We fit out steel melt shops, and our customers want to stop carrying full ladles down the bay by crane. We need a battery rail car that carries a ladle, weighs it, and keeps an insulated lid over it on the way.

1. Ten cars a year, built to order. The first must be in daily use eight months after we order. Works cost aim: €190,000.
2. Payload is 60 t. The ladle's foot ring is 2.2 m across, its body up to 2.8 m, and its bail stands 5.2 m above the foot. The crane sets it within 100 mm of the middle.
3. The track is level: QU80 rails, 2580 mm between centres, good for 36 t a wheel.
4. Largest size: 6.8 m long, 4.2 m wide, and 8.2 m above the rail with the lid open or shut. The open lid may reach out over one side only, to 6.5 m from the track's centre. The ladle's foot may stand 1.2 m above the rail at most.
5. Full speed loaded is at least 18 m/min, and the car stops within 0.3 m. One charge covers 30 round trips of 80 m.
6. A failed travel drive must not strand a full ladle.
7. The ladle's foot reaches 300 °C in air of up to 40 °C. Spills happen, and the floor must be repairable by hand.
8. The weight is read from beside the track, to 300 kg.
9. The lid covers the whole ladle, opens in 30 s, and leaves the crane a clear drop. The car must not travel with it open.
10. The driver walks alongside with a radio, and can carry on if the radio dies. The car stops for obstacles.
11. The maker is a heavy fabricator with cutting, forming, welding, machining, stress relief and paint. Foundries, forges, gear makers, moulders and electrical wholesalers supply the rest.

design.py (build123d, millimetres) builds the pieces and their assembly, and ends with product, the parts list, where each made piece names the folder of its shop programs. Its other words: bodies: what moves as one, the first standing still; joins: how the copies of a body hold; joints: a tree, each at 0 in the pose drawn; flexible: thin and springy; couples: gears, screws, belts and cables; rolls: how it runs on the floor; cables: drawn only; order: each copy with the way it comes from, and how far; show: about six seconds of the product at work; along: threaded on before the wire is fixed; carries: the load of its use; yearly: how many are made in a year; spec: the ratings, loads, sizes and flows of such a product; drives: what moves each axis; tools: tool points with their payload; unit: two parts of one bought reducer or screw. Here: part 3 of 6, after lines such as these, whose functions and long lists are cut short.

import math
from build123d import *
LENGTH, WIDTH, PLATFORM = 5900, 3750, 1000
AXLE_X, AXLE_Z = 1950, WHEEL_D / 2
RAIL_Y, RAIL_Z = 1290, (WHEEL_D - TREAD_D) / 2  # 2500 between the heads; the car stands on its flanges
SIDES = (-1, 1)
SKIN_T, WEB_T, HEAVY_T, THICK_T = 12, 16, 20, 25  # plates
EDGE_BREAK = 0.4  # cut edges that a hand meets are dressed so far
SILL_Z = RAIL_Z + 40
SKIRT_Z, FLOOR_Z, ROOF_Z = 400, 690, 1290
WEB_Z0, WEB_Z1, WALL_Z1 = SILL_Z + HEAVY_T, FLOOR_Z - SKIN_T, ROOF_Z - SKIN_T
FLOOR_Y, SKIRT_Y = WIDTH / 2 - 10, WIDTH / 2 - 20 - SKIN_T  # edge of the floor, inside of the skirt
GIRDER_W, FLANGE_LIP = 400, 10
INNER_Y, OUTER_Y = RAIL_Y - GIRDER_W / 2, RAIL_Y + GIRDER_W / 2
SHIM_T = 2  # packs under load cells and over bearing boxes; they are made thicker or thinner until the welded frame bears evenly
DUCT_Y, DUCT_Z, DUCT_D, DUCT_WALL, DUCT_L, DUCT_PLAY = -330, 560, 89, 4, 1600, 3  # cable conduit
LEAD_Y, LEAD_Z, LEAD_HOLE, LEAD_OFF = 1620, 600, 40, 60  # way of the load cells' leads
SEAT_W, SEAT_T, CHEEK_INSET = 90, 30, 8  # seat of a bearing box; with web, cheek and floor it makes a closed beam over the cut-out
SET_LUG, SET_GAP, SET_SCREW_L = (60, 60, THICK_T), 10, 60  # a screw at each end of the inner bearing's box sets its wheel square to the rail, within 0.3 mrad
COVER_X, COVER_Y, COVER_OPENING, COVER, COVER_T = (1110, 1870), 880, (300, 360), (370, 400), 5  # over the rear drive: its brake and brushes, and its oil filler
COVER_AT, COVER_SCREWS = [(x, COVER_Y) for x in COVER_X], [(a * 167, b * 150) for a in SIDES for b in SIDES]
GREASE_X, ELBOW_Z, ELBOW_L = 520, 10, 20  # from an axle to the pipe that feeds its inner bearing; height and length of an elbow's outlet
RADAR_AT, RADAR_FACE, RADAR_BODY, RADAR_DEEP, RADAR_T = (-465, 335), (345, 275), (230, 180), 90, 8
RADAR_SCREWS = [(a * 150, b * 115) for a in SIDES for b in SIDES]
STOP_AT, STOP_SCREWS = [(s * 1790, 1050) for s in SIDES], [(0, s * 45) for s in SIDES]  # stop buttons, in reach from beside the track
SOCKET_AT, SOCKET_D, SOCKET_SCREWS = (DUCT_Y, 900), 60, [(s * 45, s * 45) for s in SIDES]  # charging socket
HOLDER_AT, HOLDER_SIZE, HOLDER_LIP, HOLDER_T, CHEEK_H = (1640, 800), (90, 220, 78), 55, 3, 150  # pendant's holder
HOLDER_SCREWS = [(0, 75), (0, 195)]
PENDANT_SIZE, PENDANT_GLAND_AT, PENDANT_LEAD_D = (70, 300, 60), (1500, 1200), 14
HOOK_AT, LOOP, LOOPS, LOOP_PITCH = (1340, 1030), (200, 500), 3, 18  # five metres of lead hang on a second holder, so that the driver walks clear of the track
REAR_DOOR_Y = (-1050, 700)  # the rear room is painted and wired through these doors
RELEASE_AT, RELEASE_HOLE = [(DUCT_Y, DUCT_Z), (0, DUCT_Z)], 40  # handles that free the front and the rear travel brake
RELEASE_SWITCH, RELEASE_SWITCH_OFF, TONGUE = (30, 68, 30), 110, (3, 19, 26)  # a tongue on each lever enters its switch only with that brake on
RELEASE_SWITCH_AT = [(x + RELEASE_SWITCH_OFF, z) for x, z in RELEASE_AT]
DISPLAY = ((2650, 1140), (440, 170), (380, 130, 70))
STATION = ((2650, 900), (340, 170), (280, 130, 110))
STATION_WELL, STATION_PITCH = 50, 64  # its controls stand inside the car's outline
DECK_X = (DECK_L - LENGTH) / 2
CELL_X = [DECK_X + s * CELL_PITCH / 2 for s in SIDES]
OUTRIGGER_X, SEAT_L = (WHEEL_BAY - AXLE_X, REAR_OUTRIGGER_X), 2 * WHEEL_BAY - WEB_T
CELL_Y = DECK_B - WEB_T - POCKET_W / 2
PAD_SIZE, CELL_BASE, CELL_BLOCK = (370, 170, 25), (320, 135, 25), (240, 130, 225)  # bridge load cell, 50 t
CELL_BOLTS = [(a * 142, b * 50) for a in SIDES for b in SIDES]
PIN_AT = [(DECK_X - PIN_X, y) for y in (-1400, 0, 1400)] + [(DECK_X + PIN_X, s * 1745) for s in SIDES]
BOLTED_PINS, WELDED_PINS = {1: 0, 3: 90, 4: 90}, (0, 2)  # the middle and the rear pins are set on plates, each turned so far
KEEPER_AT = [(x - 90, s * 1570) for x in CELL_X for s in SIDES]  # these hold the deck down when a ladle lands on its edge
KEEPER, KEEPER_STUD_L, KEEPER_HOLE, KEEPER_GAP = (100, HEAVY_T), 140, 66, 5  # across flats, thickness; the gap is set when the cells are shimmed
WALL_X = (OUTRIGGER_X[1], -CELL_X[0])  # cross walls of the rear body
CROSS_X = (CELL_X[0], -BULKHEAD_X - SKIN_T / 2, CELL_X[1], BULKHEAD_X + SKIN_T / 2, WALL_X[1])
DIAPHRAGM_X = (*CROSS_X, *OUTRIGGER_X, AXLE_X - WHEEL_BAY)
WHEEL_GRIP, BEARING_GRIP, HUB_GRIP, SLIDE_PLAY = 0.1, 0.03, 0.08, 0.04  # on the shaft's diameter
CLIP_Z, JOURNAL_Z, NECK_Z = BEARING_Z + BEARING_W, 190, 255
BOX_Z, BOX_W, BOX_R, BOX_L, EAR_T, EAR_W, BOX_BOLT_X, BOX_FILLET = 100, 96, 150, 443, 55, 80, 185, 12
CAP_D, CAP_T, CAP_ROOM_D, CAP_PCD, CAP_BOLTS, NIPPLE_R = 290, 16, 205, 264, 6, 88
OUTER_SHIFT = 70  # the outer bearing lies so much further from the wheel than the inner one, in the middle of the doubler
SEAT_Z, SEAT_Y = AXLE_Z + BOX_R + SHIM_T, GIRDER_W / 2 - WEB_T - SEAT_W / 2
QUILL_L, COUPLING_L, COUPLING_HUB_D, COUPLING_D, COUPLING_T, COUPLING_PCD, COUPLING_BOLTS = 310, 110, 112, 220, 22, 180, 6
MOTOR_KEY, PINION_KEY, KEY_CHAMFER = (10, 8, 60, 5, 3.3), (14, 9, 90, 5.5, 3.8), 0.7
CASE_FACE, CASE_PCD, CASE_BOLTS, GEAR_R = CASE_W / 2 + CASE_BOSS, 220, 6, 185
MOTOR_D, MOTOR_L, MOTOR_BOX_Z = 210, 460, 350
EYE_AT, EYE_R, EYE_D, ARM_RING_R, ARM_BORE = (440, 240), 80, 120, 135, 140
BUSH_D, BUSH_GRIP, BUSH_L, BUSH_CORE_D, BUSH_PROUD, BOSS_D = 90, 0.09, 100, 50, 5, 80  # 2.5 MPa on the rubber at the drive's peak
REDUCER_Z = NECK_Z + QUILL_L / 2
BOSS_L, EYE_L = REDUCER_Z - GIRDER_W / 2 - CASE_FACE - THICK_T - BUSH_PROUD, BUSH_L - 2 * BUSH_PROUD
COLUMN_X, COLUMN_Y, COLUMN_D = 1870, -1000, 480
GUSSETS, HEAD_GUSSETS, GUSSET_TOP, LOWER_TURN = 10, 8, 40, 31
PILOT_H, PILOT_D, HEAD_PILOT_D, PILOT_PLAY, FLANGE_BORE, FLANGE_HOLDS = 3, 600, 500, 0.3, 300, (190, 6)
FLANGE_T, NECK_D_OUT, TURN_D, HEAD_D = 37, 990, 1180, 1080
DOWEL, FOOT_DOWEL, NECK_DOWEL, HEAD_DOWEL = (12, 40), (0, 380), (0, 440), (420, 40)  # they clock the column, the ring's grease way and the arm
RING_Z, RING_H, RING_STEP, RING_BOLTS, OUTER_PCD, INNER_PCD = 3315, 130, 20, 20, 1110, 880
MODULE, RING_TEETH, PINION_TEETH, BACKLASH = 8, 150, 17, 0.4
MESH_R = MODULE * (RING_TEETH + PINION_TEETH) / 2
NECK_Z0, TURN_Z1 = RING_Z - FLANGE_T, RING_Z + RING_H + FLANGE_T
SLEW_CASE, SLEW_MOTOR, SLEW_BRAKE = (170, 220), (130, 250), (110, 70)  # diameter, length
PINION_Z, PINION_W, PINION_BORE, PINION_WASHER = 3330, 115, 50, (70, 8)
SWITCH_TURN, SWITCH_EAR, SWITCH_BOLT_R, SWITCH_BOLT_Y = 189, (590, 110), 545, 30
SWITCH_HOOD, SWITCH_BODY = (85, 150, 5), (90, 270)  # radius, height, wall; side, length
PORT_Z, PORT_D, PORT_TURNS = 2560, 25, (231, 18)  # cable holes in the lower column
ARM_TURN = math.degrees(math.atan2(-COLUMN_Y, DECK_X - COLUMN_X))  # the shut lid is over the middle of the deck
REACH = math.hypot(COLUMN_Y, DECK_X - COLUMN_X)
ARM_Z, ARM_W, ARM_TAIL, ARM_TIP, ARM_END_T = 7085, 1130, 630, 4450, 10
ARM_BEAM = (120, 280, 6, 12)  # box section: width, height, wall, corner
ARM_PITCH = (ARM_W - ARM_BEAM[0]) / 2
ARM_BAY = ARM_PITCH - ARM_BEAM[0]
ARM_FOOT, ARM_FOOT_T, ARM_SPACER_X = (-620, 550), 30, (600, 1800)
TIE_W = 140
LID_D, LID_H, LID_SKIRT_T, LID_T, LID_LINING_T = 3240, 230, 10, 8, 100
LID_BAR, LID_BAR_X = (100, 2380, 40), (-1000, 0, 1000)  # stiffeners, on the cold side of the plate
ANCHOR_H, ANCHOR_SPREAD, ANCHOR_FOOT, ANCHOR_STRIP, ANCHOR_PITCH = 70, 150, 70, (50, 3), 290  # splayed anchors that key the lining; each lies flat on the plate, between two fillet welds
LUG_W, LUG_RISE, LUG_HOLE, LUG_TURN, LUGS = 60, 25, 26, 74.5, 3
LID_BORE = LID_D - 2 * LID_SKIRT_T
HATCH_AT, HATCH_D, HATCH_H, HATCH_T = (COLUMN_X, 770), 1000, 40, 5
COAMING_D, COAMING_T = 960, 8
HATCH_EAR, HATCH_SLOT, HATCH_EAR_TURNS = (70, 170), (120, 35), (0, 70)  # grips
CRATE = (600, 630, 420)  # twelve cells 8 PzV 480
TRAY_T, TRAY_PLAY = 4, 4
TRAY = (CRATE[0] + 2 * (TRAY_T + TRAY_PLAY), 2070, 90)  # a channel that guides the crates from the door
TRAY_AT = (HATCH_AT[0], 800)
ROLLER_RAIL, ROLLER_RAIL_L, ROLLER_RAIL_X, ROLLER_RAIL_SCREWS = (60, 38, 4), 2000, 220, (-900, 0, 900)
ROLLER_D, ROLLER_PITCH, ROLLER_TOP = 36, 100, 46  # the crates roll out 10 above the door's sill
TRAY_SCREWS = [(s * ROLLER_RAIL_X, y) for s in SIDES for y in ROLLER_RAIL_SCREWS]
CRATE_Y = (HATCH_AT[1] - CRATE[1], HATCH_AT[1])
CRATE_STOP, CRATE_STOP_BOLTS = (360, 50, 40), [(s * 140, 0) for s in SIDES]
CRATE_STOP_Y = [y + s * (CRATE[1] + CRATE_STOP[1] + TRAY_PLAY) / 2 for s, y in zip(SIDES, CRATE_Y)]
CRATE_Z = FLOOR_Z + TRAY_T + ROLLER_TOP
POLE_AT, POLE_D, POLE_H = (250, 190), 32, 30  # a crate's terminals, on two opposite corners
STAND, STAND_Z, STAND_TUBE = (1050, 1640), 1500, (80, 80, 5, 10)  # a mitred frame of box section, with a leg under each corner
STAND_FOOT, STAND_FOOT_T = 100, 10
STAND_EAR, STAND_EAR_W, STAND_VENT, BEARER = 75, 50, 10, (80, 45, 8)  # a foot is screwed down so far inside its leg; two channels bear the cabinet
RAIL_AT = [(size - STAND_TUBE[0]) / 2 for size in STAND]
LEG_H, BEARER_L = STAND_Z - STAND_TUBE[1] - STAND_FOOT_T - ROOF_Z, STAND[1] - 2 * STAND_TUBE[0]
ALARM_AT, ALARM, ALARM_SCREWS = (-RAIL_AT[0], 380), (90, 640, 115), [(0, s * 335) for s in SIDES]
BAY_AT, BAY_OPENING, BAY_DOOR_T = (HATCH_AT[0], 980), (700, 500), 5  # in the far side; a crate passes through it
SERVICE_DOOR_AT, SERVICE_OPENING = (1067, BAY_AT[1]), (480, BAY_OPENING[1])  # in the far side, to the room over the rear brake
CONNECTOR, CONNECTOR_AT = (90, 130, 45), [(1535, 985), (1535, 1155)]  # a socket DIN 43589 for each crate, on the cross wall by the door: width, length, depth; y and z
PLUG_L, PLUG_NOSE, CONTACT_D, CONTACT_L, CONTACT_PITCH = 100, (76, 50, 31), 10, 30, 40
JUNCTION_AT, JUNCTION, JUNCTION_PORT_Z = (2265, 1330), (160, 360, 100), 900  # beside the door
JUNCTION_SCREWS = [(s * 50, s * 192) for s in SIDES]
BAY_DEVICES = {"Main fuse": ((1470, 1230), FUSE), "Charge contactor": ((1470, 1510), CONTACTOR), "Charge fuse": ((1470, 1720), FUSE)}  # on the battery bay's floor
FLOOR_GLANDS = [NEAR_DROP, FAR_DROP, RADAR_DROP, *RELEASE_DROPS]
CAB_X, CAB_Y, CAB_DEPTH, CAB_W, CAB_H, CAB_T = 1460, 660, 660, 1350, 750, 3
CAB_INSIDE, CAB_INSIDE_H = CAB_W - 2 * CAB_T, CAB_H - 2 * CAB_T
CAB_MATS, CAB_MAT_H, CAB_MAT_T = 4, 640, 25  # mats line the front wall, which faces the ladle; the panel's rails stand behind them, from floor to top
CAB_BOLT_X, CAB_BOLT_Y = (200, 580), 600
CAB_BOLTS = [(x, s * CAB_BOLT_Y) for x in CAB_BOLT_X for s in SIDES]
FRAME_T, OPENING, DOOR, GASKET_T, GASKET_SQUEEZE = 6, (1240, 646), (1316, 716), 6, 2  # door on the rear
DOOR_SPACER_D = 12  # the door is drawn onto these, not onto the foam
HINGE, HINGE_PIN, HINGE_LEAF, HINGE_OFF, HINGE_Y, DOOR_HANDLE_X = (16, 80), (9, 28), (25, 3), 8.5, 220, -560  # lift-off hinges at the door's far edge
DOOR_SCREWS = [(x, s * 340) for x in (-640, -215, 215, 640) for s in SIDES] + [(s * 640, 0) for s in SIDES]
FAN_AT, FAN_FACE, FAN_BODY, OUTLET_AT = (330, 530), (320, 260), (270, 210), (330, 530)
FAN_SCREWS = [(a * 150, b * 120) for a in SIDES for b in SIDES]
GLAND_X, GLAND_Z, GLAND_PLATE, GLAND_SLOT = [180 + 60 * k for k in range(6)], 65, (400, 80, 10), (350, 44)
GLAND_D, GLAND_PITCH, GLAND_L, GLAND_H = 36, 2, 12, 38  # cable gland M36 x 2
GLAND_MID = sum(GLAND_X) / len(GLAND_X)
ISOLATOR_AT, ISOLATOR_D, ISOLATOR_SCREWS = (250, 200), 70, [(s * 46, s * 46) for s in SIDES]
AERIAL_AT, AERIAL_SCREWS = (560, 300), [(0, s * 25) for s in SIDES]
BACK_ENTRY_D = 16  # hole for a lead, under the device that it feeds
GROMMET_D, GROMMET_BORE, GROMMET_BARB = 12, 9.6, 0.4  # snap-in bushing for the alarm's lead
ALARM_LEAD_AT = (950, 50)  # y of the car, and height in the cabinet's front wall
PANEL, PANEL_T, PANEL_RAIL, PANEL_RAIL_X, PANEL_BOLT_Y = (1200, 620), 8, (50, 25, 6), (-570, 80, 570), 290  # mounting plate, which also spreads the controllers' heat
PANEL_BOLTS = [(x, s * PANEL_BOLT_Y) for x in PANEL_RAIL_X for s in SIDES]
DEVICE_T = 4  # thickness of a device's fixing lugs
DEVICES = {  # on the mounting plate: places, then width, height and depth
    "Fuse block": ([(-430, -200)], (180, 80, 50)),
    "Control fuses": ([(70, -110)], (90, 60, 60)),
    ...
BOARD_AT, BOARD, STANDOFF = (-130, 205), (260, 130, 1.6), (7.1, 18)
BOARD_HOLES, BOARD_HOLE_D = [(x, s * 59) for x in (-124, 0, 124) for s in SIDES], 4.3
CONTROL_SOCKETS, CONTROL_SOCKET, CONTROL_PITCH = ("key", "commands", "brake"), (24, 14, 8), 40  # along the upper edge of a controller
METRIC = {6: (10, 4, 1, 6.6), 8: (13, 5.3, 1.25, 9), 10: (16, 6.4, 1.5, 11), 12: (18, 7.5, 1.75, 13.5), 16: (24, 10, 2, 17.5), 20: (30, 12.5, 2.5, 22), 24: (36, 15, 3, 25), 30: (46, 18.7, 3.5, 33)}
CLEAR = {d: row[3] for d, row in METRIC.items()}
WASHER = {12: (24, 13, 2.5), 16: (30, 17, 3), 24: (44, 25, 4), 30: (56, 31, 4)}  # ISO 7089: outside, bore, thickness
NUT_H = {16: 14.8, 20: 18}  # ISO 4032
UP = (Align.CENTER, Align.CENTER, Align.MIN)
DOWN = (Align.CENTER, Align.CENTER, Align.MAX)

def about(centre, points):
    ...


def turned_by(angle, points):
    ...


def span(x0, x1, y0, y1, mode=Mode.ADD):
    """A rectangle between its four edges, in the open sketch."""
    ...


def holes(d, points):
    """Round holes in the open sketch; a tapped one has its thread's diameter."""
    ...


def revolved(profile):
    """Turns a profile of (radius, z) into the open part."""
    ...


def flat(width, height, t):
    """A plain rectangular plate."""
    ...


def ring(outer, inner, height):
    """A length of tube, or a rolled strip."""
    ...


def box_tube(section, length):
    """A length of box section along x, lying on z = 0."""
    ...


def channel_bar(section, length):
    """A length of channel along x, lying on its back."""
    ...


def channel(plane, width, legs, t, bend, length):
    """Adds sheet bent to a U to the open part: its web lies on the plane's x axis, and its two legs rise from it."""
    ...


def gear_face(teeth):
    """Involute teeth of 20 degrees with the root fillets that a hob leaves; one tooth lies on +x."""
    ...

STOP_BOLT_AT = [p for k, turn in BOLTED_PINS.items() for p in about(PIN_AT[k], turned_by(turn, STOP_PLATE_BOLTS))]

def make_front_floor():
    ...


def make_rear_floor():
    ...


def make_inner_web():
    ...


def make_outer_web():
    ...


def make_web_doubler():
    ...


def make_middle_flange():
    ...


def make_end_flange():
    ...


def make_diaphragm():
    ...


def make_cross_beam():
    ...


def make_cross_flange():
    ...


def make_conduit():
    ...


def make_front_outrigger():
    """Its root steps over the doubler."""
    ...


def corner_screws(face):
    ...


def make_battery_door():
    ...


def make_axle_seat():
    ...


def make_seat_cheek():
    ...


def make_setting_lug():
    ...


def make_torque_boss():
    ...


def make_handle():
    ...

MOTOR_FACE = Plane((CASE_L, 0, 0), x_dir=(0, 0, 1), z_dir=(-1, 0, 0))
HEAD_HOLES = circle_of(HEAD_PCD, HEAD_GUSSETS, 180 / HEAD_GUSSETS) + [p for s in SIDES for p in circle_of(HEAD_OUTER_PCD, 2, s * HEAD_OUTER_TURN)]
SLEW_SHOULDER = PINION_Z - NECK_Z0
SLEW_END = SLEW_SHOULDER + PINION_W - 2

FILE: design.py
def make_slew_output():
    with BuildPart() as shaft:
        r = (PINION_BORE - SLIDE_PLAY) / 2
        revolved([(0, SLEW_END), (r - 1, SLEW_END), (r, SLEW_END - 1), (r, SLEW_SHOULDER), (30, SLEW_SHOULDER), (30, -41), (65, -41), (65, -150), (0, -150)])  # shaft and planet carriers
        with Locations((0, 0, SLEW_END)):
            Cylinder(12 / 2, 30, align=DOWN, mode=Mode.SUBTRACT)
        with BuildSketch(Plane((0, PINION_BORE / 2 - PINION_KEY[3], SLEW_SHOULDER + PINION_W / 2), x_dir=(0, 0, 1), z_dir=(0, 1, 0))):
            SlotOverall(PINION_KEY[2], PINION_KEY[0])
        extrude(amount=PINION_KEY[1], mode=Mode.SUBTRACT)
    return shaft.part


def make_slew_stator():
    with BuildPart() as stator:
        r, length = SLEW_MOTOR[0] / 2, SLEW_MOTOR[1]
        revolved([(10.05, 0), (r, 0), (r, -length), (10.05, -length), (10.05, 20 - length), (42, 20 - length), (42, -20), (10.05, -20)])
        with Locations((r + 15, 0, 70 - length)):
            Box(50, 60, 80)  # terminal box
    return stator.part


def make_slew_rotor():
    with BuildPart() as rotor:
        length, sun = SLEW_MOTOR[1], SLEW_CASE[1] - 150.2
        revolved([(0, sun), (14, sun), (14, sun - 25), (10, sun - 25), (10, -35), (41, -45), (41, 90 - length), (28, 80 - length), (28, 35 - length), (10, 35 - length), (10, -length), (7, -length), (7, -length - 35), (0, -length - 35)])
        with BuildSketch(Plane.XY.offset(-length - 35)):  # with the brake released, a wrench on this end swings the lid
            RegularPolygon(6, 6, major_radius=False)
        extrude(amount=-SLEW_BRAKE[1] + 10)
    return rotor.part


def make_limit_switch():
    """A geared limit switch: its pinion runs in the ring's teeth, under a hood."""
    with BuildPart() as switch:
        r, height, wall = SWITCH_HOOD
        with BuildSketch():
            Circle(r)
            span(-r, -45, -r, r, mode=Mode.SUBTRACT)
        extrude(amount=height)
        with Locations((0, 0, 10)):
            Cylinder(r - wall, height - 10 - wall, align=UP, mode=Mode.SUBTRACT)
        with BuildSketch():
            RectangleRounded(SWITCH_BODY[0], SWITCH_BODY[0], 12)
        extrude(amount=-SWITCH_BODY[1])
        with BuildSketch(Plane.XY.offset(-FLANGE_T)):
            span(SWITCH_BOLT_R - MESH_R - 20, 0, -SWITCH_BODY[0] / 2, SWITCH_BODY[0] / 2)
            holes(CLEAR[10], [(SWITCH_BOLT_R - MESH_R, s * SWITCH_BOLT_Y) for s in SIDES])
        extrude(amount=-SKIN_T)
        with Locations((0, 0, 10)):
            Hole(8.05, 60)
    return switch.part


def make_switch_pinion():
    with BuildPart() as pinion:
        with BuildSketch(Plane.XY.offset(55)):
            add(gear_face(PINION_TEETH))
        extrude(amount=40)
        with Locations((0, 0, 55)):
            Cylinder(8, 104, align=DOWN)
    return pinion.part


# ================================================================ arm and lid
def make_arm_beam():
    return box_tube(ARM_BEAM, ARM_TAIL + ARM_TIP)


def make_arm_spacer():
    return box_tube(ARM_BEAM, ARM_BAY)


def make_arm_end():
    return flat(ARM_W, ARM_BEAM[1], ARM_END_T)


def make_arm_foot():
    with BuildPart() as foot:
        with BuildSketch():
            span(*ARM_FOOT, -ARM_W / 2, ARM_W / 2)
            Circle(HEAD_PILOT_D / 2 + 1.5, mode=Mode.SUBTRACT)
            holes(30, HEAD_HOLES)
            holes(DOWEL[0], [HEAD_DOWEL])
        extrude(amount=ARM_FOOT_T)
    return foot.part


def make_arm_tie():
    with BuildPart() as tie:
        with BuildSketch():
            Rectangle(TIE_W, ARM_BAY)
            Circle(CLEAR[24] / 2 + 1.5, mode=Mode.SUBTRACT)
        extrude(amount=THICK_T)
    return tie.part


def make_lid_plate():
    with BuildPart() as plate:
        Cylinder(LID_BORE / 2, LID_T, align=UP)
    return plate.part


def make_lid_skirt():
    with BuildPart() as skirt:
        add(ring(LID_D, LID_BORE, LID_H))
        chamfer(skirt.edges().filter_by(GeomType.CIRCLE), EDGE_BREAK)
    return skirt.part


def make_lid_bar():
    with BuildPart() as bar:
        Box(*LID_BAR, align=UP)
        with GridLocations(0, ARM_PITCH, 1, 2):
            Hole(24 / 2)
    return bar.part


def make_lid_lug():
    with BuildPart() as lug:
        with BuildSketch():
            span(-LUG_W / 2, LUG_W / 2, 5 - LID_H, LUG_RISE)
            with Locations((0, LUG_RISE)):
                Circle(LUG_W / 2)
                Circle(LUG_HOLE / 2, mode=Mode.SUBTRACT)
        extrude(amount=WEB_T)
    return lug.part


ANCHOR_GRID = [(i, j, ANCHOR_PITCH * (i + 0.5), ANCHOR_PITCH * (j + 0.5)) for i in range(-6, 6) for j in range(-6, 6)]
ANCHORS = [Location((x, y), 90 * ((i + j) % 2)) for i, j, x, y in ANCHOR_GRID if math.hypot(x, y) < LID_BORE / 2 - ANCHOR_SPREAD / 2]  # each lies across its neighbours


def make_lining_anchor():
    # its legs are dipped in bitumen, which burns out and leaves them room to grow
    width, t = ANCHOR_STRIP
    half = [(ANCHOR_FOOT / 2, 0), (ANCHOR_SPREAD / 2, -ANCHOR_H), (ANCHOR_SPREAD / 2 - t, -ANCHOR_H), (ANCHOR_FOOT / 2 - t / 2, -t)]
    with BuildPart() as anchor:
        with BuildSketch(Plane.XZ):
            Polygon(*half, *[(-x, z) for x, z in half[::-1]], align=None)
        extrude(amount=width / 2, both=True)
    return anchor.part


def make_lid_lining():
    with BuildPart() as lining:
        Cylinder(LID_BORE / 2, LID_LINING_T, align=DOWN)
        with Locations(*ANCHORS):
            add(make_lining_anchor(), mode=Mode.SUBTRACT)
    return lining.part


# ================================================================ battery bay, hatch and stand
def make_coaming():
    return ring(COAMING_D, COAMING_D - 2 * COAMING_T, HATCH_H)


def make_hatch_plate():
    with BuildPart() as plate:
        with BuildSketch():
            Circle(HATCH_D / 2)
            for turn in HATCH_EAR_TURNS:
                with Locations(Rot(0, 0, turn) * Pos(HATCH_D / 2, 0)):
                    RectangleRounded(2 * HATCH_EAR[0], HATCH_EAR[1], 25)
                    with Locations((HATCH_EAR[0] / 2 - HATCH_T, 0)):
                        SlotOverall(*HATCH_SLOT, rotation=90, mode=Mode.SUBTRACT)
        extrude(amount=HATCH_T)
    return plate.part


def make_hatch_rim():
    return ring(HATCH_D, HATCH_D - 2 * HATCH_T, HATCH_H - 2)


TRAY_OPENING_AT = (COVER_X[1] - TRAY_AT[0], COVER_Y - TRAY_AT[1])


def make_battery_tray():
    with BuildPart() as tray:
        channel(Plane.XZ, TRAY[0], (TRAY[2], TRAY[2]), TRAY_T, TRAY_T, TRAY[1])
        with Locations(*TRAY_SCREWS, *about(TRAY_OPENING_AT, COVER_SCREWS)):
            Hole(CLEAR[10] / 2)
        with BuildSketch():
            with Locations(TRAY_OPENING_AT):
                RectangleRounded(*COVER_OPENING, 60)
        extrude(amount=TRAY_T, mode=Mode.SUBTRACT)
    return tray.part


def make_roller_rail():
    # its rollers are drawn fast on their pins
    inside = ROLLER_RAIL[0] - 2 * ROLLER_RAIL[2]
    with BuildPart() as rail:
        add(channel_bar(ROLLER_RAIL, ROLLER_RAIL_L))
        with Locations(Location((0, 0, ROLLER_TOP - ROLLER_D / 2), (90, 0, 0))), GridLocations(ROLLER_PITCH, 0, ROLLER_RAIL_L // ROLLER_PITCH, 1):
            Cylinder(ROLLER_D / 2, inside - 4)
            Cylinder(5, inside)
        with Locations(*[(x, 0) for x in ROLLER_RAIL_SCREWS]):
            Hole(CLEAR[10] / 2)
    return rail.part


def stop_bar(hole):
    with BuildPart() as bar:
        Box(*CRATE_STOP, align=UP)
        with Locations(*CRATE_STOP_BOLTS):
            Hole(hole / 2)
    return bar.part


def make_stop_block():
    return stop_bar(16)


def make_crate_stop():
    return stop_bar(CLEAR[16])


def make_battery():
    with BuildPart() as crate:
        Box(*CRATE, align=UP)
        fillet(crate.edges().group_by(Axis.Z)[0], 6)
        with Locations((0, 0, CRATE[2])):
            Box(CRATE[0] - 8, CRATE[1] - 8, 40, align=DOWN, mode=Mode.SUBTRACT)
        with Locations((0, 0, CRATE[2] - 40)):
            with GridLocations(197, 155, 3, 4):
                Box(190, 148, 8, align=UP)  # lid of a cell
                Cylinder(18, 24, align=UP)  # its valve
            with GridLocations(197, 310, 2, 2):
                Box(110, 25, 20, align=UP)  # straps from cell to cell
            with Locations(*[(s * POLE_AT[0], s * POLE_AT[1]) for s in SIDES]):
                Cylinder(POLE_D / 2, 40 + POLE_H, align=UP)
    return crate.part


def mitred_rail(length, taps=()):
    """A side of the stand's frame, along x; its short face is toward +y."""
    width, height, wall, _ = STAND_TUBE
    with BuildPart() as rail:
        add(box_tube(STAND_TUBE, length))
        with BuildSketch():
            Trapezoid(length + 2, width + 2, 45)
        extrude(amount=height, mode=Mode.INTERSECT)
        for x in taps:
            with Locations((x, 0, height)):
                Cylinder(6 / 2, wall, align=DOWN, mode=Mode.SUBTRACT)
    return rail.part


ALARM_TAPS = [-y for _, y in about(ALARM_AT, ALARM_SCREWS)]
BEARER_TAPS = [(CAB_Y - HATCH_AT[1] + s * CAB_BOLT_Y, 0) for s in SIDES]


def make_stand_front():
    """The alarm's threads also vent the frame as it is welded."""
    return mitred_rail(STAND[1], ALARM_TAPS)


def make_stand_back():
    return mitred_rail(STAND[1])


def make_stand_end():
    return mitred_rail(STAND[0])


def make_stand_bearer():
    with BuildPart() as bearer:
        add(channel_bar(BEARER, BEARER_L))
        with Locations(*BEARER_TAPS):
            Hole(8 / 2)
    return bearer.part


def make_stand_leg():
    return box_tube(STAND_TUBE, LEG_H)


def make_stand_foot():
    with BuildPart() as foot:
        with BuildSketch():
            RectangleRounded(STAND_FOOT, STAND_FOOT, 15)
            SlotCenterPoint((STAND_EAR / 2, STAND_EAR / 2), (STAND_EAR, STAND_EAR), STAND_EAR_W)
            holes(CLEAR[10], [(STAND_EAR, STAND_EAR)])
            holes(STAND_VENT, [(0, 0)])
        extrude(amount=STAND_FOOT_T)
    return foot.part


STAND_CAB_HOLES = about((CAB_X - HATCH_AT[0], CAB_Y - HATCH_AT[1]), CAB_BOLTS)


# ================================================================ cabinet
CAB_LEG = CAB_DEPTH - FRAME_T


def make_cabinet_shell():
    """Front wall, top and floor in one sheet; the floor is the leg at +x."""
    with BuildPart() as shell:
        channel(Plane.XZ, CAB_H, (CAB_LEG, CAB_LEG), CAB_T, CAB_T, CAB_INSIDE)
        with BuildSketch(Plane.YZ.offset(CAB_H / 2)):
            with Locations(*[(y, x) for x, y in CAB_BOLTS]):
                Circle(CLEAR[8] / 2)
        extrude(amount=-CAB_T, mode=Mode.SUBTRACT)
        with Locations((CAB_H / 2 - ALARM_LEAD_AT[1], ALARM_LEAD_AT[0] - CAB_Y)):
            Cylinder(GROMMET_D / 2, CAB_T, align=UP, mode=Mode.SUBTRACT)
    return shell.part


def make_cabinet_mat():
    return flat(CAB_INSIDE / CAB_MATS, CAB_MAT_H, CAB_MAT_T)


def end_wall(vent_at):
    """The outline of an end wall with its vent, in the open sketch."""
    with Locations((CAB_DEPTH / 2, CAB_H / 2)):
        RectangleRounded(CAB_DEPTH, CAB_H, 2 * CAB_T)
    span(CAB_DEPTH / 2, CAB_DEPTH, 0, CAB_H)
    with Locations(vent_at):
        RectangleRounded(FAN_BODY[0] + 2, FAN_BODY[1] + 2, 3, mode=Mode.SUBTRACT)
    holes(CLEAR[6], about(vent_at, FAN_SCREWS))


def make_near_wall():
    with BuildPart() as wall:
        with BuildSketch():
            end_wall(FAN_AT)
            with Locations((GLAND_MID, GLAND_Z)):
                SlotOverall(*GLAND_SLOT, mode=Mode.SUBTRACT)
        extrude(amount=CAB_T)
    return wall.part


def make_far_wall():
    with BuildPart() as wall:
        with BuildSketch():
            end_wall(OUTLET_AT)
            holes(ISOLATOR_D + 2, [ISOLATOR_AT])
            holes(BACK_ENTRY_D, [AERIAL_AT])
            holes(CLEAR[6], FAR_SCREWS)
        extrude(amount=CAB_T)
    return wall.part


def make_gland_plate():
    with BuildPart() as plate:
        with BuildSketch():
            RectangleRounded(*GLAND_PLATE[:2], 10)
            holes(GLAND_D, [(x - GLAND_MID, 0) for x in GLAND_X])
        extrude(amount=GLAND_PLATE[2])
    return plate.part


def door_sheet(size, t, screw, opening):
    with BuildPart() as sheet:
        with BuildSketch():
            Rectangle(*size)
            if opening:
                RectangleRounded(*OPENING, 10, mode=Mode.SUBTRACT)
            holes(screw, DOOR_SCREWS)
        extrude(amount=t)
    return sheet.part


def make_door_frame():
    return door_sheet((CAB_INSIDE, CAB_H), FRAME_T, 6, True)


def make_door_gasket():
    return door_sheet(DOOR, GASKET_T, DOOR_SPACER_D, True)


def make_door():
    return door_sheet(DOOR, CAB_T, CLEAR[6], False)


def hinge_barrel(off, length):
    """Adds half of a bullet hinge to the open part; it is welded by a flat so far toward -x."""
    with BuildSketch() as barrel:
        Circle(HINGE[0] / 2)
        span(-off, 0, -5, 5)
    extrude(barrel.sketch, amount=length)


def make_hinge_pin():
    with BuildPart() as lower:
        hinge_barrel(HINGE_OFF, -HINGE[1] / 2)
        Cylinder(HINGE_PIN[0] / 2, HINGE_PIN[1], align=UP)
    return lower.part


def make_hinge_socket():
    with BuildPart() as upper:
        hinge_barrel(HINGE[0] / 2, HINGE[1] / 2)
        with BuildSketch():  # its leaf lies on the door's face
            face = HINGE_OFF - (GASKET_T - GASKET_SQUEEZE) - CAB_T
            span(-HINGE[0] / 2 - HINGE_LEAF[0], 0, face - HINGE_LEAF[1], face)
        extrude(amount=HINGE[1] / 2)
        Cylinder(HINGE_PIN[0] / 2 + 0.1, HINGE_PIN[1] + 1, align=UP, mode=Mode.SUBTRACT)
    return upper.part


def make_panel_rail():
    with BuildPart() as rail:
        add(channel_bar(PANEL_RAIL, CAB_INSIDE_H))
        with GridLocations(2 * PANEL_BOLT_Y, 0, 2, 1):
            Hole(6 / 2)
    return rail.part


def lugs(size):
    """The two fixing holes of a device."""
    width, height, _ = size
    return [(s * (width / 2 + 10), s * (height / 2 - 12)) for s in SIDES]


PANEL_SCREWS = [p for places, size in DEVICES.values() for at in places for p in about(at, lugs(size))]
FLOOR_SCREWS = about(JUNCTION_AT, JUNCTION_SCREWS) + [p for at, size in BAY_DEVICES.values() for p in about(at, turned_by(90, lugs(size)))]
CONNECTOR_SCREWS = [p for at in CONNECTOR_AT for p in about(at, turned_by(-90, lugs(CONNECTOR)))]
REAR_SCREWS = [p for at in STOP_AT for p in about(at, STOP_SCREWS)] + about(SOCKET_AT, SOCKET_SCREWS) + [p for at in RELEASE_AT for p in about(at, SOCKET_SCREWS)] + [p for at in RELEASE_SWITCH_AT for p in about(at, STOP_SCREWS)] + about(HOLDER_AT, HOLDER_SCREWS) + about(HOOK_AT, HOLDER_SCREWS)
FAR_SCREWS = about(ISOLATOR_AT, [(-x, y) for x, y in ISOLATOR_SCREWS]) + about(AERIAL_AT, AERIAL_SCREWS)


def make_mounting_panel():
    with BuildPart() as panel:
        with BuildSketch():
            RectangleRounded(*PANEL, 5)
            holes(CLEAR[6], PANEL_BOLTS)
            holes(6, PANEL_SCREWS)
            holes(STANDOFF[0], about(BOARD_AT, BOARD_HOLES))
        extrude(amount=PANEL_T)
    return panel.part


def make_interlock_board():
    with BuildPart() as board:
        with BuildSketch():
            Rectangle(*BOARD[:2])
            holes(BOARD_HOLE_D, BOARD_HOLES)
        extrude(amount=BOARD[2])
    return board.part


# ---------------------------------------------------------------- bought electrical parts
def foot(size, screws, t=DEVICE_T, screw=6):
    """Adds a device's fixing plate to the open part."""
    with BuildSketch() as plate:
        RectangleRounded(*size, 4)
        holes(CLEAR[screw], screws)
    extrude(plate.sketch, amount=t)


def device(size, studs=0, fins=0, slots=0, sockets=0):
    """A boxed device on its fixing plate, with power studs, cooling fins, a row of terminals or keyed sockets."""
    width, height, depth = size
    with BuildPart() as unit:
        foot((width + 40, height), lugs(size))
        with BuildSketch():
            RectangleRounded(width, height, 6)
        extrude(amount=depth)
        with Locations((0, 0, depth)):
            if studs:
                with Locations((0, 20 - height / 2)), GridLocations(width / studs, 0, studs, 1):
                    Cylinder(9, 6, align=UP)
                    Cylinder(4, 18, align=UP)
            if fins:
                with Locations((0, 22)), GridLocations((width - 20) / fins, 0, fins, 1):
                    Box(5, height - 40, 12, align=DOWN, mode=Mode.SUBTRACT)
            if slots:
                with Locations((0, 8 - height / 2)), GridLocations((width - 20) / slots, 0, slots, 1):
                    Cylinder(2.5, 8, align=DOWN, mode=Mode.SUBTRACT)
            if sockets:
                with Locations((0, height / 2 - 10, CONTROL_SOCKET[2])), GridLocations(CONTROL_PITCH, 0, sockets, 1):
                    Box(*CONTROL_SOCKET[:2], CONTROL_SOCKET[2] + 12, align=DOWN)
    return unit.part


CONTACT_Z = (CONNECTOR[2] + DEVICE_T) / 2
CONTACT_PLANE = Plane((0, CONNECTOR[1] / 2 - PLUG_NOSE[1], CONTACT_Z), x_dir=(1, 0, 0), z_dir=(0, -1, 0))  # floor of the socket's mouth

def make_battery_socket():
    """The plug goes in from +y, and the car's leads leave toward -y."""
    with BuildPart() as socket:
        add(device(CONNECTOR))
        with BuildSketch(CONTACT_PLANE):
            RectangleRounded(PLUG_NOSE[0] + 1, PLUG_NOSE[2] + 1, 4)
        extrude(amount=-PLUG_NOSE[1], mode=Mode.SUBTRACT)
        with Locations(CONTACT_PLANE), GridLocations(CONTACT_PITCH, 0, 2, 1):
            Cylinder(CONTACT_D / 2, CONTACT_L + 2, align=UP, mode=Mode.SUBTRACT)
    return socket.part


def make_battery_plug():
    """It is drawn where it sits in its socket."""
    with BuildPart() as plug:
        with BuildSketch(CONTACT_PLANE.offset(-PLUG_NOSE[1])):
            RectangleRounded(CONNECTOR[0] - 6, CONNECTOR[2] - DEVICE_T, 6)
        extrude(amount=-PLUG_L)
        with BuildSketch(CONTACT_PLANE.offset(-1)):
            RectangleRounded(PLUG_NOSE[0], PLUG_NOSE[2], 4)
        extrude(amount=1 - PLUG_NOSE[1])
        with Locations(CONTACT_PLANE.offset(-1)), GridLocations(CONTACT_PITCH, 0, 2, 1):
            Cylinder(CONTACT_D / 2, CONTACT_L, align=UP)
        with BuildSketch(Plane.XZ.offset(-CONNECTOR[1] / 2 - PLUG_L / 2)):  # grip
            span(-40, 40, CONNECTOR[2], CONNECTOR[2] + 40)
            span(-32, 32, CONNECTOR[2], CONNECTOR[2] + 30, mode=Mode.SUBTRACT)
        extrude(amount=8, both=True)
    return plug.part


def louvred_filter(deep):
    with BuildPart() as vent:
        foot(FAN_FACE, FAN_SCREWS)
        with BuildSketch():
            RectangleRounded(FAN_BODY[0] + 10, FAN_FACE[1], 4)
        extrude(amount=20)
        with Locations((0, 0, 20)), GridLocations(0, 20, 1, 11):
            Box(FAN_BODY[0] - 10, 9, 6, align=DOWN, mode=Mode.SUBTRACT)
        with BuildSketch():
            RectangleRounded(*FAN_BODY, 3)
        extrude(amount=-deep)
    return vent.part


def make_isolator():
    with BuildPart() as switch:
        foot((112, 112), ISOLATOR_SCREWS)
        Cylinder(ISOLATOR_D / 2, 70, align=DOWN)
        Cylinder(38, 20, align=UP)
        Box(80, 18, 45, align=UP)  # handle
        with Locations(*[(s * 20, 0, -70) for s in SIDES]):
            Cylinder(6, 20, align=DOWN)
    return switch.part


def make_aerial():
    with BuildPart() as aerial:
        foot((34, 70), AERIAL_SCREWS)
        Cylinder(12, 30, align=UP)
        Cylinder(4, 170, align=UP)
    return aerial.part


def make_alarm():
    with BuildPart() as alarm:
        width, length, height = ALARM
        foot((width, length + 56), ALARM_SCREWS)
        with BuildSketch(Plane.XZ):
            with BuildLine():
                Spline((width / 2, 0), (0.35 * width, 0.65 * height), (0, height), (-0.35 * width, 0.65 * height), (-width / 2, 0))
                Line((-width / 2, 0), (width / 2, 0))
            make_face()
        extrude(amount=length / 2, both=True)
    return alarm.part


def make_radar_housing():
    with BuildPart() as housing:
        foot(RADAR_FACE, RADAR_SCREWS, RADAR_T, 10)
        with BuildSketch():
            RectangleRounded(*RADAR_BODY, 10)
        extrude(amount=-RADAR_DEEP)
        with BuildSketch(Plane.XY.offset(RADAR_T)):
            RectangleRounded(RADAR_BODY[0] - 20, RADAR_BODY[1] - 20, 6)
        extrude(amount=-RADAR_T - 25, mode=Mode.SUBTRACT)
    return housing.part


def make_radar_lens():
    with BuildPart() as lens:
        Cone(48, 30, 30, align=UP)
        fillet(lens.edges().sort_by(Axis.Z)[-1], 8)
    return lens.part


def make_stop_station():
    with BuildPart() as station:
        foot((68, 110), STOP_SCREWS)
        with BuildSketch():
            RectangleRounded(68, 68, 6)
        extrude(amount=55)
    return station.part


def make_stop_button():
    with BuildPart() as button:
        Cylinder(11, 20, align=UP)
        with Locations((0, 0, 20)):
            Cylinder(20, 19, align=UP)
        fillet(button.edges().sort_by(Axis.Z)[-1], 9)
    return button.part


def make_charging_socket():
    with BuildPart() as socket:
        foot((110, 110), SOCKET_SCREWS)
        Cylinder(SOCKET_D / 2, 40, align=DOWN)
        Cylinder(40, 60, align=UP)
        with Locations((0, 0, 60)):
            Cylinder(45, 14, align=UP)  # sprung cap
    return socket.part


def make_release_handle():
    with BuildPart() as handle:
        foot((110, 110), SOCKET_SCREWS)
        with BuildSketch():
            RectangleRounded(60, 70, 8)
        extrude(amount=55)
        with BuildSketch(Plane.XY.offset(40)):
            with Locations((100, 0)):
                SlotOverall(240, 24)  # the lever, drawn in one with its base
        extrude(amount=12)
        with Locations((RELEASE_SWITCH_OFF, 0, 40)):
            Box(*TONGUE, align=DOWN)
    return handle.part


def make_release_switch():
    """As the tongue is drawn out, it forces both contacts open."""
    with BuildPart() as switch:
        foot((RELEASE_SWITCH[0] + 4, 110), STOP_SCREWS)
        with BuildSketch():
            RectangleRounded(*RELEASE_SWITCH[:2], 3)
        extrude(amount=RELEASE_SWITCH[2])
        with Locations((0, 0, RELEASE_SWITCH[2])):
            Box(TONGUE[0] + 2, TONGUE[1] + 2, 18, align=DOWN, mode=Mode.SUBTRACT)
    return switch.part


def let_in(fitting):
    """Adds the face and the body of a fitting of the far side to the open part."""
    _, face, body = fitting
    foot(face, corner_screws(face))
    with BuildSketch() as case:
        RectangleRounded(*body[:2], 8)
    extrude(case.sketch, amount=-body[2])


def make_weight_display():
    with BuildPart() as display:
        let_in(DISPLAY)
        with Locations((0, 0, DEVICE_T)), GridLocations(70, 0, 5, 1):
            Box(60, 100, 3, align=DOWN, mode=Mode.SUBTRACT)  # a digit's window
    return display.part


def make_control_station():
    # its controls are drawn in one with the case
    with BuildPart() as station:
        let_in(STATION)
        with BuildSketch(Plane.XY.offset(DEVICE_T)):
            RectangleRounded(STATION[2][0] - 10, STATION[2][1] - 10, 5)
        extrude(amount=-DEVICE_T - STATION_WELL, mode=Mode.SUBTRACT)
        for k, (d, height) in enumerate(((40, 55), (30, 14), (30, 26), (52, 8))):  # stop, reset, key selector, battery gauge
            with Locations(((k - 1.5) * STATION_PITCH, 0, -STATION_WELL)):
                Cylinder(d / 2, height, align=UP)
    return station.part


def make_pendant():
    with BuildPart() as pendant:
        width, length, depth = PENDANT_SIZE
        Box(width, length, depth, align=(Align.CENTER, Align.MIN, Align.MIN))
        fillet(pendant.edges().filter_by(Axis.Y), 8)
        with Locations((0, 175, depth)), GridLocations(0, 34, 1, 4):
            Cylinder(12, 6, align=UP)  # forward, back, open, shut; the second step of a travel button is full speed
        with Locations((0, 270, depth)):
            Cylinder(17, 25, align=UP)  # stop
    return pendant.part


def make_junction_box():
    with BuildPart() as box:
        foot((JUNCTION[0], JUNCTION[1] + 48), JUNCTION_SCREWS)
        with BuildSketch():
            RectangleRounded(*JUNCTION[:2], 10)
        extrude(amount=JUNCTION[2])
    return box.part


def make_cable_gland():
    # the rubber insert that fills the bore round up to three cables is left out
    with BuildPart() as gland:
        Cylinder(GLAND_D / 2, GLAND_L, align=DOWN)
        Cylinder(20, GLAND_H, align=UP)
        fillet(gland.edges().sort_by(Axis.Z)[-1], 5)
        for z, height in ((0, 8), (13, 16)):
            with BuildSketch(Plane.XY.offset(z)):
                RegularPolygon(21, 6, major_radius=False)
            extrude(amount=height)
        Hole(12.6)
    return gland.part


def make_grommet():
    """Its four slit fingers catch behind the sheet."""
    r, bore, catch = GROMMET_D / 2, GROMMET_BORE / 2, CAB_T + 0.3
    with BuildPart() as grommet:
        revolved([(bore, -1.5), (r + 1.5, -1.5), (r + 1.5, 0), (r, 0), (r, catch), (r + GROMMET_BARB, catch), (r - GROMMET_BARB, 8), (bore, 8)])
        with Locations(Rot(0, 0, 45), Rot(0, 0, 135)):
            Box(2 * GROMMET_D, 1.5, 8, align=UP, mode=Mode.SUBTRACT)
    return grommet.part


def push_bush(d):
    """It is pushed into a hole of that diameter, and its lip keeps a cable off the cut edge."""
    r = d / 2
    with BuildPart() as bush:
        revolved([(r - 2, -12), (r - 0.5, -12), (r, -10), (r, 0), (r + 4, 0), (r + 4, 3), (r - 2, 3)])  # the barbs by which it grips are left out
        fillet(bush.edges().group_by(Axis.Z)[-1], 1.5)
    return bush.part


def make_standoff():
    return ring(STANDOFF[0], 4, STANDOFF[1])


def make_board_screw():
    with BuildPart() as screw:
        Cylinder(4, 3.1, align=UP)
        fillet(screw.edges().sort_by(Axis.Z)[-1], 1.6)
        Cylinder(2, 8, align=DOWN)
    return screw.part


def hex_bolt(d, length):
    """Hexagon bolt ISO 4017."""
    across, head, _, _ = METRIC[d]
    with BuildPart() as bolt:
        with BuildSketch():
            RegularPolygon(across / 2, 6, major_radius=False)
        extrude(amount=head)
        Cone(across / 2 + head * math.sqrt(3), across / 2 - 0.2, head, align=UP, mode=Mode.INTERSECT)
        Cylinder(d / 2, length, align=DOWN)
        chamfer(bolt.edges().sort_by(Axis.Z)[0], 0.6)
    return bolt.part


def threaded_rod(d, length):
    with BuildPart() as rod:
        Cylinder(d / 2, length, align=DOWN)
        chamfer(rod.edges().sort_by(Axis.Z)[0], 0.6)
    return rod.part


def hex_nut(d):
    """Nut ISO 4032."""
    across, height = METRIC[d][0], NUT_H[d]
    edge = across / 2 * (2 / math.sqrt(3) - 1) * 0.8
    with BuildPart() as nut:
        revolved([(d / 2, 0), (across / 2 - 0.1, 0), (0.6 * across, edge), (0.6 * across, height - edge), (across / 2 - 0.1, height), (d / 2, height)])
        with BuildSketch():
            RegularPolygon(across / 2, 6, major_radius=False)
        extrude(amount=height, mode=Mode.INTERSECT)
    return nut.part


def lock_nut(d, height, collar):
    """Nylon-insert nut ISO 7040."""
    with BuildPart() as nut:
        with BuildSketch():
            RegularPolygon(METRIC[d][0] / 2, 6, major_radius=False)
        extrude(amount=height)
        with Locations((0, 0, height)):
            Cone(0.47 * METRIC[d][0], 0.4 * METRIC[d][0], collar, align=UP)
        Hole(d / 2)
    return nut.part


# ================================================================ places
def lengthwise(y, t):
    """Stands a plate up along x, about y."""
    return Pos(0, y + t / 2, 0) * Rot(90, 0, 0)


def crosswise(x, t, side=1):
    """Stands a plate up along y, about x; side -1 turns it to the near side."""
    return Pos(x, 0, 0) * Rot(0, 0, 90 - 90 * side) * Plane.YZ.offset(-t / 2).location


def radial(turn, t):
    return Rot(0, 0, turn) * lengthwise(0, t)


def meshed(turn):
    """A pinion at that angle round the column, turned into the ring's teeth."""
    return LOWER * Rot(0, 0, turn) * Pos(MESH_R, 0, 0) * Rot(0, 0, (LOWER_TURN + turn - ARM_TURN) * RING_TEETH / PINION_TEETH)


def screws(frame, points, z):
    return [frame * Pos(x, y, z) for x, y in points]


def far_side(at):
    """A place on the far side, with z pointing out of it."""
    return Pos(at[0], SKIRT_Y + SKIN_T, at[1]) * Rot(0, 0, 180) * Rot(90, 0, 0)


def inner_greasing(wheel):
    """The grease hole in a wheel's inner cap: z points out of it, and x to the middle of the car."""
    x, y, _ = wheel.position
    end, side = math.copysign(1, x), math.copysign(1, y)
    return Plane((x, y - side * (BOX_Z + BOX_W + CAP_T), AXLE_Z + NIPPLE_R), x_dir=(-end, 0, 0), z_dir=(0, -side, 0)).location


FLIP, ABOUT = Rot(180, 0, 0), Rot(0, 180, 0)
ENDS = [Rot(0, 0, 90 - 90 * e) * Plane.YZ.offset(LENGTH / 2).location for e in SIDES]  # front, rear: z points out of the end plate
REAR = ENDS[1]
SWEEPERS = [end * Pos(s * RAIL_Y, 0, 0) for end in ENDS for s in SIDES]
RADARS = [end * Pos(*RADAR_AT, 0) for end in ENDS]
AXLES = [Pos(e * AXLE_X, 0, AXLE_Z) * Rot(0, 0, 90 + 90 * e) for e in SIDES]  # x points to the middle of the car
WHEELS = [axle * Rot(0, 0, turn) * Pos(0, -RAIL_Y, 0) * Rot(90, 0, 0) for axle in AXLES for turn in (0, 180)]  # z outboard, y up; the first of a pair has the drive
QUILLS = [QUILL_L, 0, QUILL_L, 0]
OUTERS, INNERS = [wheel * Pos(0, 0, OUTER_SHIFT) for wheel in WHEELS], [wheel * ABOUT for wheel in WHEELS]  # z points away from the wheel, through that bearing
FACES = [face for pair in zip(OUTERS, INNERS) for face in pair]
CAPS = [face * Pos(0, 0, BOX_Z + BOX_W) for face in FACES]
ENCODER = CAPS[0] * Pos(0, 0, CAP_T)
BOX_EARS = [face * Pos(s * BOX_BOLT_X, BOX_R - EAR_T, BOX_Z + BOX_W / 2) * Rot(90, 0, 0) for face in INNERS for s in SIDES]
SEATS = [face * Pos(0, BOX_R + SHIM_T, SEAT_Y) * Rot(-90, 0, 0) * Rot(0, 0, 180) for face in INNERS]
BOX_ENDS = [face * Pos(s * BOX_L / 2, BOX_R - EAR_T / 2, BOX_Z + BOX_W / 2) * Rot(0, 90 * s, 0) for face in INNERS for s in SIDES]  # z points away from the box
COUPLINGS = [wheel * Pos(0, 0, -NECK_Z - quill - COUPLING_L) for wheel, quill in zip(WHEELS, QUILLS)]
REDUCERS = [wheel * Pos(0, 0, -REDUCER_Z) for wheel in WHEELS[::2]]
MOTORS = [reducer * MOTOR_FACE.location for reducer in REDUCERS]
BRAKES = [motor * Pos(0, 0, -MOTOR_L) for motor in MOTORS]
EYES = [reducer * Pos(*EYE_AT, CASE_FACE + THICK_T + BUSH_PROUD - BUSH_L) for reducer in REDUCERS]
GREASINGS = [inner_greasing(wheel) for wheel in WHEELS]
GIRDER_PIPES = [at * Pos(GREASE_X, 0, 0) * ABOUT for at in GREASINGS]
CELLS = [Pos(x, s * CELL_Y, FLOOR_Z + PAD_SIZE[2] + SHIM_T) for x in CELL_X for s in SIDES]
STOP_PLATES = [Pos(*PIN_AT[k], FLOOR_Z) * Rot(0, 0, turn) for k, turn in BOLTED_PINS.items()]
CELL_SETTINGS = [p for cell in CELLS for p in screws(cell * FLIP, CELL_BOLTS, SHIM_T + PAD_SIZE[2] + SKIN_T)]  # under the floor
STOP_SETTINGS = screws(Pos(), STOP_BOLT_AT, FLOOR_Z + HEAVY_T)
STOP_NUTS = [Pos(*at, WEB_Z1) * FLIP for at in STOP_BOLT_AT]  # under the floor, where they are torqued
COVERS = [Pos(*at, FLOOR_Z + t) for at, t in zip(COVER_AT, (0, TRAY_T))]
DECK = Pos(DECK_X, 0, 0)
LOWER = Pos(COLUMN_X, COLUMN_Y, 0) * Rot(0, 0, LOWER_TURN)
UPPER = Pos(COLUMN_X, COLUMN_Y, 0) * Rot(0, 0, ARM_TURN)
SLEW_DRIVE, SLEW_SHAFT = LOWER * Pos(MESH_R, 0, NECK_Z0), meshed(0) * Pos(0, 0, NECK_Z0)
SLEW_MOTOR_AT = SLEW_DRIVE * Pos(0, 0, -SLEW_CASE[1])
SLEW_BRAKE_AT = SLEW_MOTOR_AT * Pos(0, 0, -SLEW_MOTOR[1])
SWITCH = LOWER * Rot(0, 0, SWITCH_TURN) * Pos(MESH_R, 0, RING_Z)
LID = UPPER * Pos(REACH, 0, ARM_Z)
LID_UNDERSIDE = LID * Pos(0, 0, -LID_BAR[2] - LID_T)
DOWELS = [frame * Pos(*at, z - DOWEL[1] / 2) for frame, at, z in ((LOWER, FOOT_DOWEL, ROOF_Z), (LOWER, NECK_DOWEL, RING_Z), (UPPER, HEAD_DOWEL, ARM_Z - ARM_FOOT_T))]
KEEPERS = [Pos(*at, WEB_Z1 - KEEPER_GAP) * FLIP for at in KEEPER_AT]
TRAY_FLOOR = Pos(*TRAY_AT, FLOOR_Z + TRAY_T)
CRATES = [Pos(TRAY_AT[0], y, CRATE_Z) for y in CRATE_Y]
STOP_BLOCKS = [Pos(TRAY_AT[0], y, FLOOR_Z + TRAY_T) for y in CRATE_STOP_Y]
TABLE = Pos(*HATCH_AT, STAND_Z)
FRAME_SIDES = [TABLE * Rot(0, 0, 90 * k) * Pos(0, -RAIL_AT[1 - k % 2], -STAND_TUBE[1]) for k in range(4)]  # near, rear, far, front
STAND_FEET = [Pos(HATCH_AT[0] + a * RAIL_AT[0], HATCH_AT[1] + b * RAIL_AT[1], ROOF_Z) * Rot(0, 0, 90 * k) for k, (a, b) in enumerate(((-1, -1), (1, -1), (1, 1), (-1, 1)))]  # each before the side of its number
NEAR_WALL = Pos(CAB_X, CAB_Y - CAB_INSIDE / 2, STAND_Z) * Rot(90, 0, 0)
FAR_WALL = Pos(CAB_X, CAB_Y + CAB_W / 2, STAND_Z) * Rot(90, 0, 0)
CABINET = Pos(0, CAB_Y, STAND_Z + CAB_H / 2) * Plane.YZ.offset(CAB_X).location  # z from the front wall to the door
PANEL_FACE = CABINET * Pos(0, 0, CAB_T + CAB_MAT_T + PANEL_RAIL[1] + PANEL_T)
BOARD_SEAT = PANEL_FACE * Pos(*BOARD_AT, STANDOFF[1] - PANEL_T)
DOOR_SEAT = CABINET * Pos(0, 0, CAB_DEPTH + GASKET_T - GASKET_SQUEEZE)
GLANDS = [NEAR_WALL * Pos(x, GLAND_Z, CAB_T + GLAND_PLATE[2]) for x in GLAND_X] + [Pos(CAB_X + x, DUCT_Y, ROOF_Z) for x in GLAND_X] + [REAR * Pos(*PENDANT_GLAND_AT, 0)] + [Pos(*at, WEB_Z1) * FLIP for at in FLOOR_GLANDS]
DOORS = [far_side(BAY_AT)] + [REAR * Pos(y, BAY_AT[1], 0) for y in REAR_DOOR_Y] + [far_side(SERVICE_DOOR_AT)]
DOORWAYS = list(zip(DOORS, 3 * [BAY_OPENING] + [SERVICE_OPENING]))
CONNECTORS = [Plane((WALL_X[0] + WEB_T / 2, *at), x_dir=(0, 0, -1), z_dir=(1, 0, 0)).location for at in CONNECTOR_AT]  # for the inner and the outer crate
HINGES = [CABINET * Plane(((DOOR[0] + HINGE[0]) / 2, s * HINGE_Y, CAB_DEPTH + HINGE_OFF), x_dir=(1, 0, 0), z_dir=(0, 1, 0)).location for s in SIDES]
HOLDERS = [REAR * Plane((*at, HOLDER_SIZE[2] / 2), x_dir=(0, 0, 1), z_dir=(0, 1, 0)).location for at in (HOLDER_AT, HOOK_AT)]
IN_BAY = {name: Pos(*at, FLOOR_Z) * Rot(0, 0, 90) for name, (at, _) in BAY_DEVICES.items()}
PORTS = [LOWER * Rot(0, 0, turn) * Pos(COLUMN_D / 2, 0, PORT_Z) * Rot(0, 90, 0) for turn in PORT_TURNS]
LEAD_WALLS = [Pos(x, s * LEAD_Y, LEAD_Z) * Rot(0, 90, 0) for x in (OUTRIGGER_X[0] + WEB_T / 2, CELL_X[1] + THICK_T / 2, OUTRIGGER_X[1] + WEB_T / 2) for s in SIDES]
LEAD_RISES = [Pos(x + LEAD_OFF, s * LEAD_Y, FLOOR_Z) for x in CELL_X for s in SIDES]
FAR_WALL_SCREWS = about(OUTLET_AT, FAN_SCREWS) + FAR_SCREWS
GUSSET_TURNS = [360 * k / GUSSETS for k in range(GUSSETS)]
WEB_Y = (INNER_Y + WEB_T / 2, OUTER_Y - WEB_T / 2)


def every(piece, places):
    return [place * piece for place in places]


def on_panel(name, **looks):
    return every(device(DEVICES[name][1], **looks), [PANEL_FACE * Pos(*at, 0) for at in DEVICES[name][0]])


if __name__ == "__main__":
    small_screw, door_screw, wall_screw, m10_screw = hex_bolt(6, 12), hex_bolt(6, 14), hex_bolt(6, 16), hex_bolt(10, 20)
    ring_bolt, big_washer, column_washer, bay_door, handle = hex_bolt(24, 130), ring(*WASHER[24]), ring(*WASHER[30]), make_battery_door(), make_handle()
    assembly = Compound(children=[
        # chassis
        Pos(0, 0, WEB_Z1) * make_front_floor(),  # Front floor-1
        Pos(0, 0, WEB_Z1) * make_rear_floor(),  # Rear floor-1
        *every(make_inner_web(), [lengthwise(s * WEB_Y[0], WEB_T) for s in SIDES]),  # Inner web
        *every(make_outer_web(), [lengthwise(s * WEB_Y[1], WEB_T) for s in SIDES]),  # Outer web
        *every(make_diaphragm(), [Pos(0, s * RAIL_Y, 0) * crosswise(x, WEB_T) for s in SIDES for x in DIAPHRAGM_X]),  # Diaphragm
        *every(make_middle_flange(), [Pos(0, s * RAIL_Y, SILL_Z) for s in SIDES]),  # Middle flange
        *every(make_end_flange(), [Pos(0, s * RAIL_Y, SILL_Z) * Rot(0, 0, turn) for s in SIDES for turn in (180, 0)]),  # End flange
        *every(make_web_doubler(), [wheel * Pos(0, 0, GIRDER_W / 2) for wheel in WHEELS]),  # Web doubler
        *every(make_axle_seat(), SEATS),  # Axle seat
        *every(make_seat_cheek(), [face * Pos(0, -AXLE_Z, SEAT_Y - SEAT_W / 2 + CHEEK_INSET) for face in INNERS]),  # Seat cheek
        *every(make_setting_lug(), [end * Pos(0, 0, SET_GAP) for end in BOX_ENDS]),  # Setting lug
        *every(make_cross_beam(), [crosswise(x, WEB_T) for x in CROSS_X]),  # Cross beam
        *every(make_cross_flange(), [Pos(x, 0, SILL_Z) for x in CROSS_X]),  # Cross flange
        Pos(-DUCT_L / 2, DUCT_Y, DUCT_Z) * Rot(0, 90, 0) * make_conduit(),  # Conduit-1
        *every(push_bush(DUCT_D - 2 * DUCT_WALL), [Pos(s * DUCT_L / 2, DUCT_Y, DUCT_Z) * Rot(0, 90 * s, 0) for s in SIDES]),  # Conduit bush
        *every(make_torque_boss(), [eye * Pos(0, 0, BUSH_L + BOSS_L) * FLIP for eye in EYES]),  # Torque boss
        *every(make_front_outrigger(), [crosswise(OUTRIGGER_X[0], WEB_T, s) for s in SIDES]),  # Front outrigger
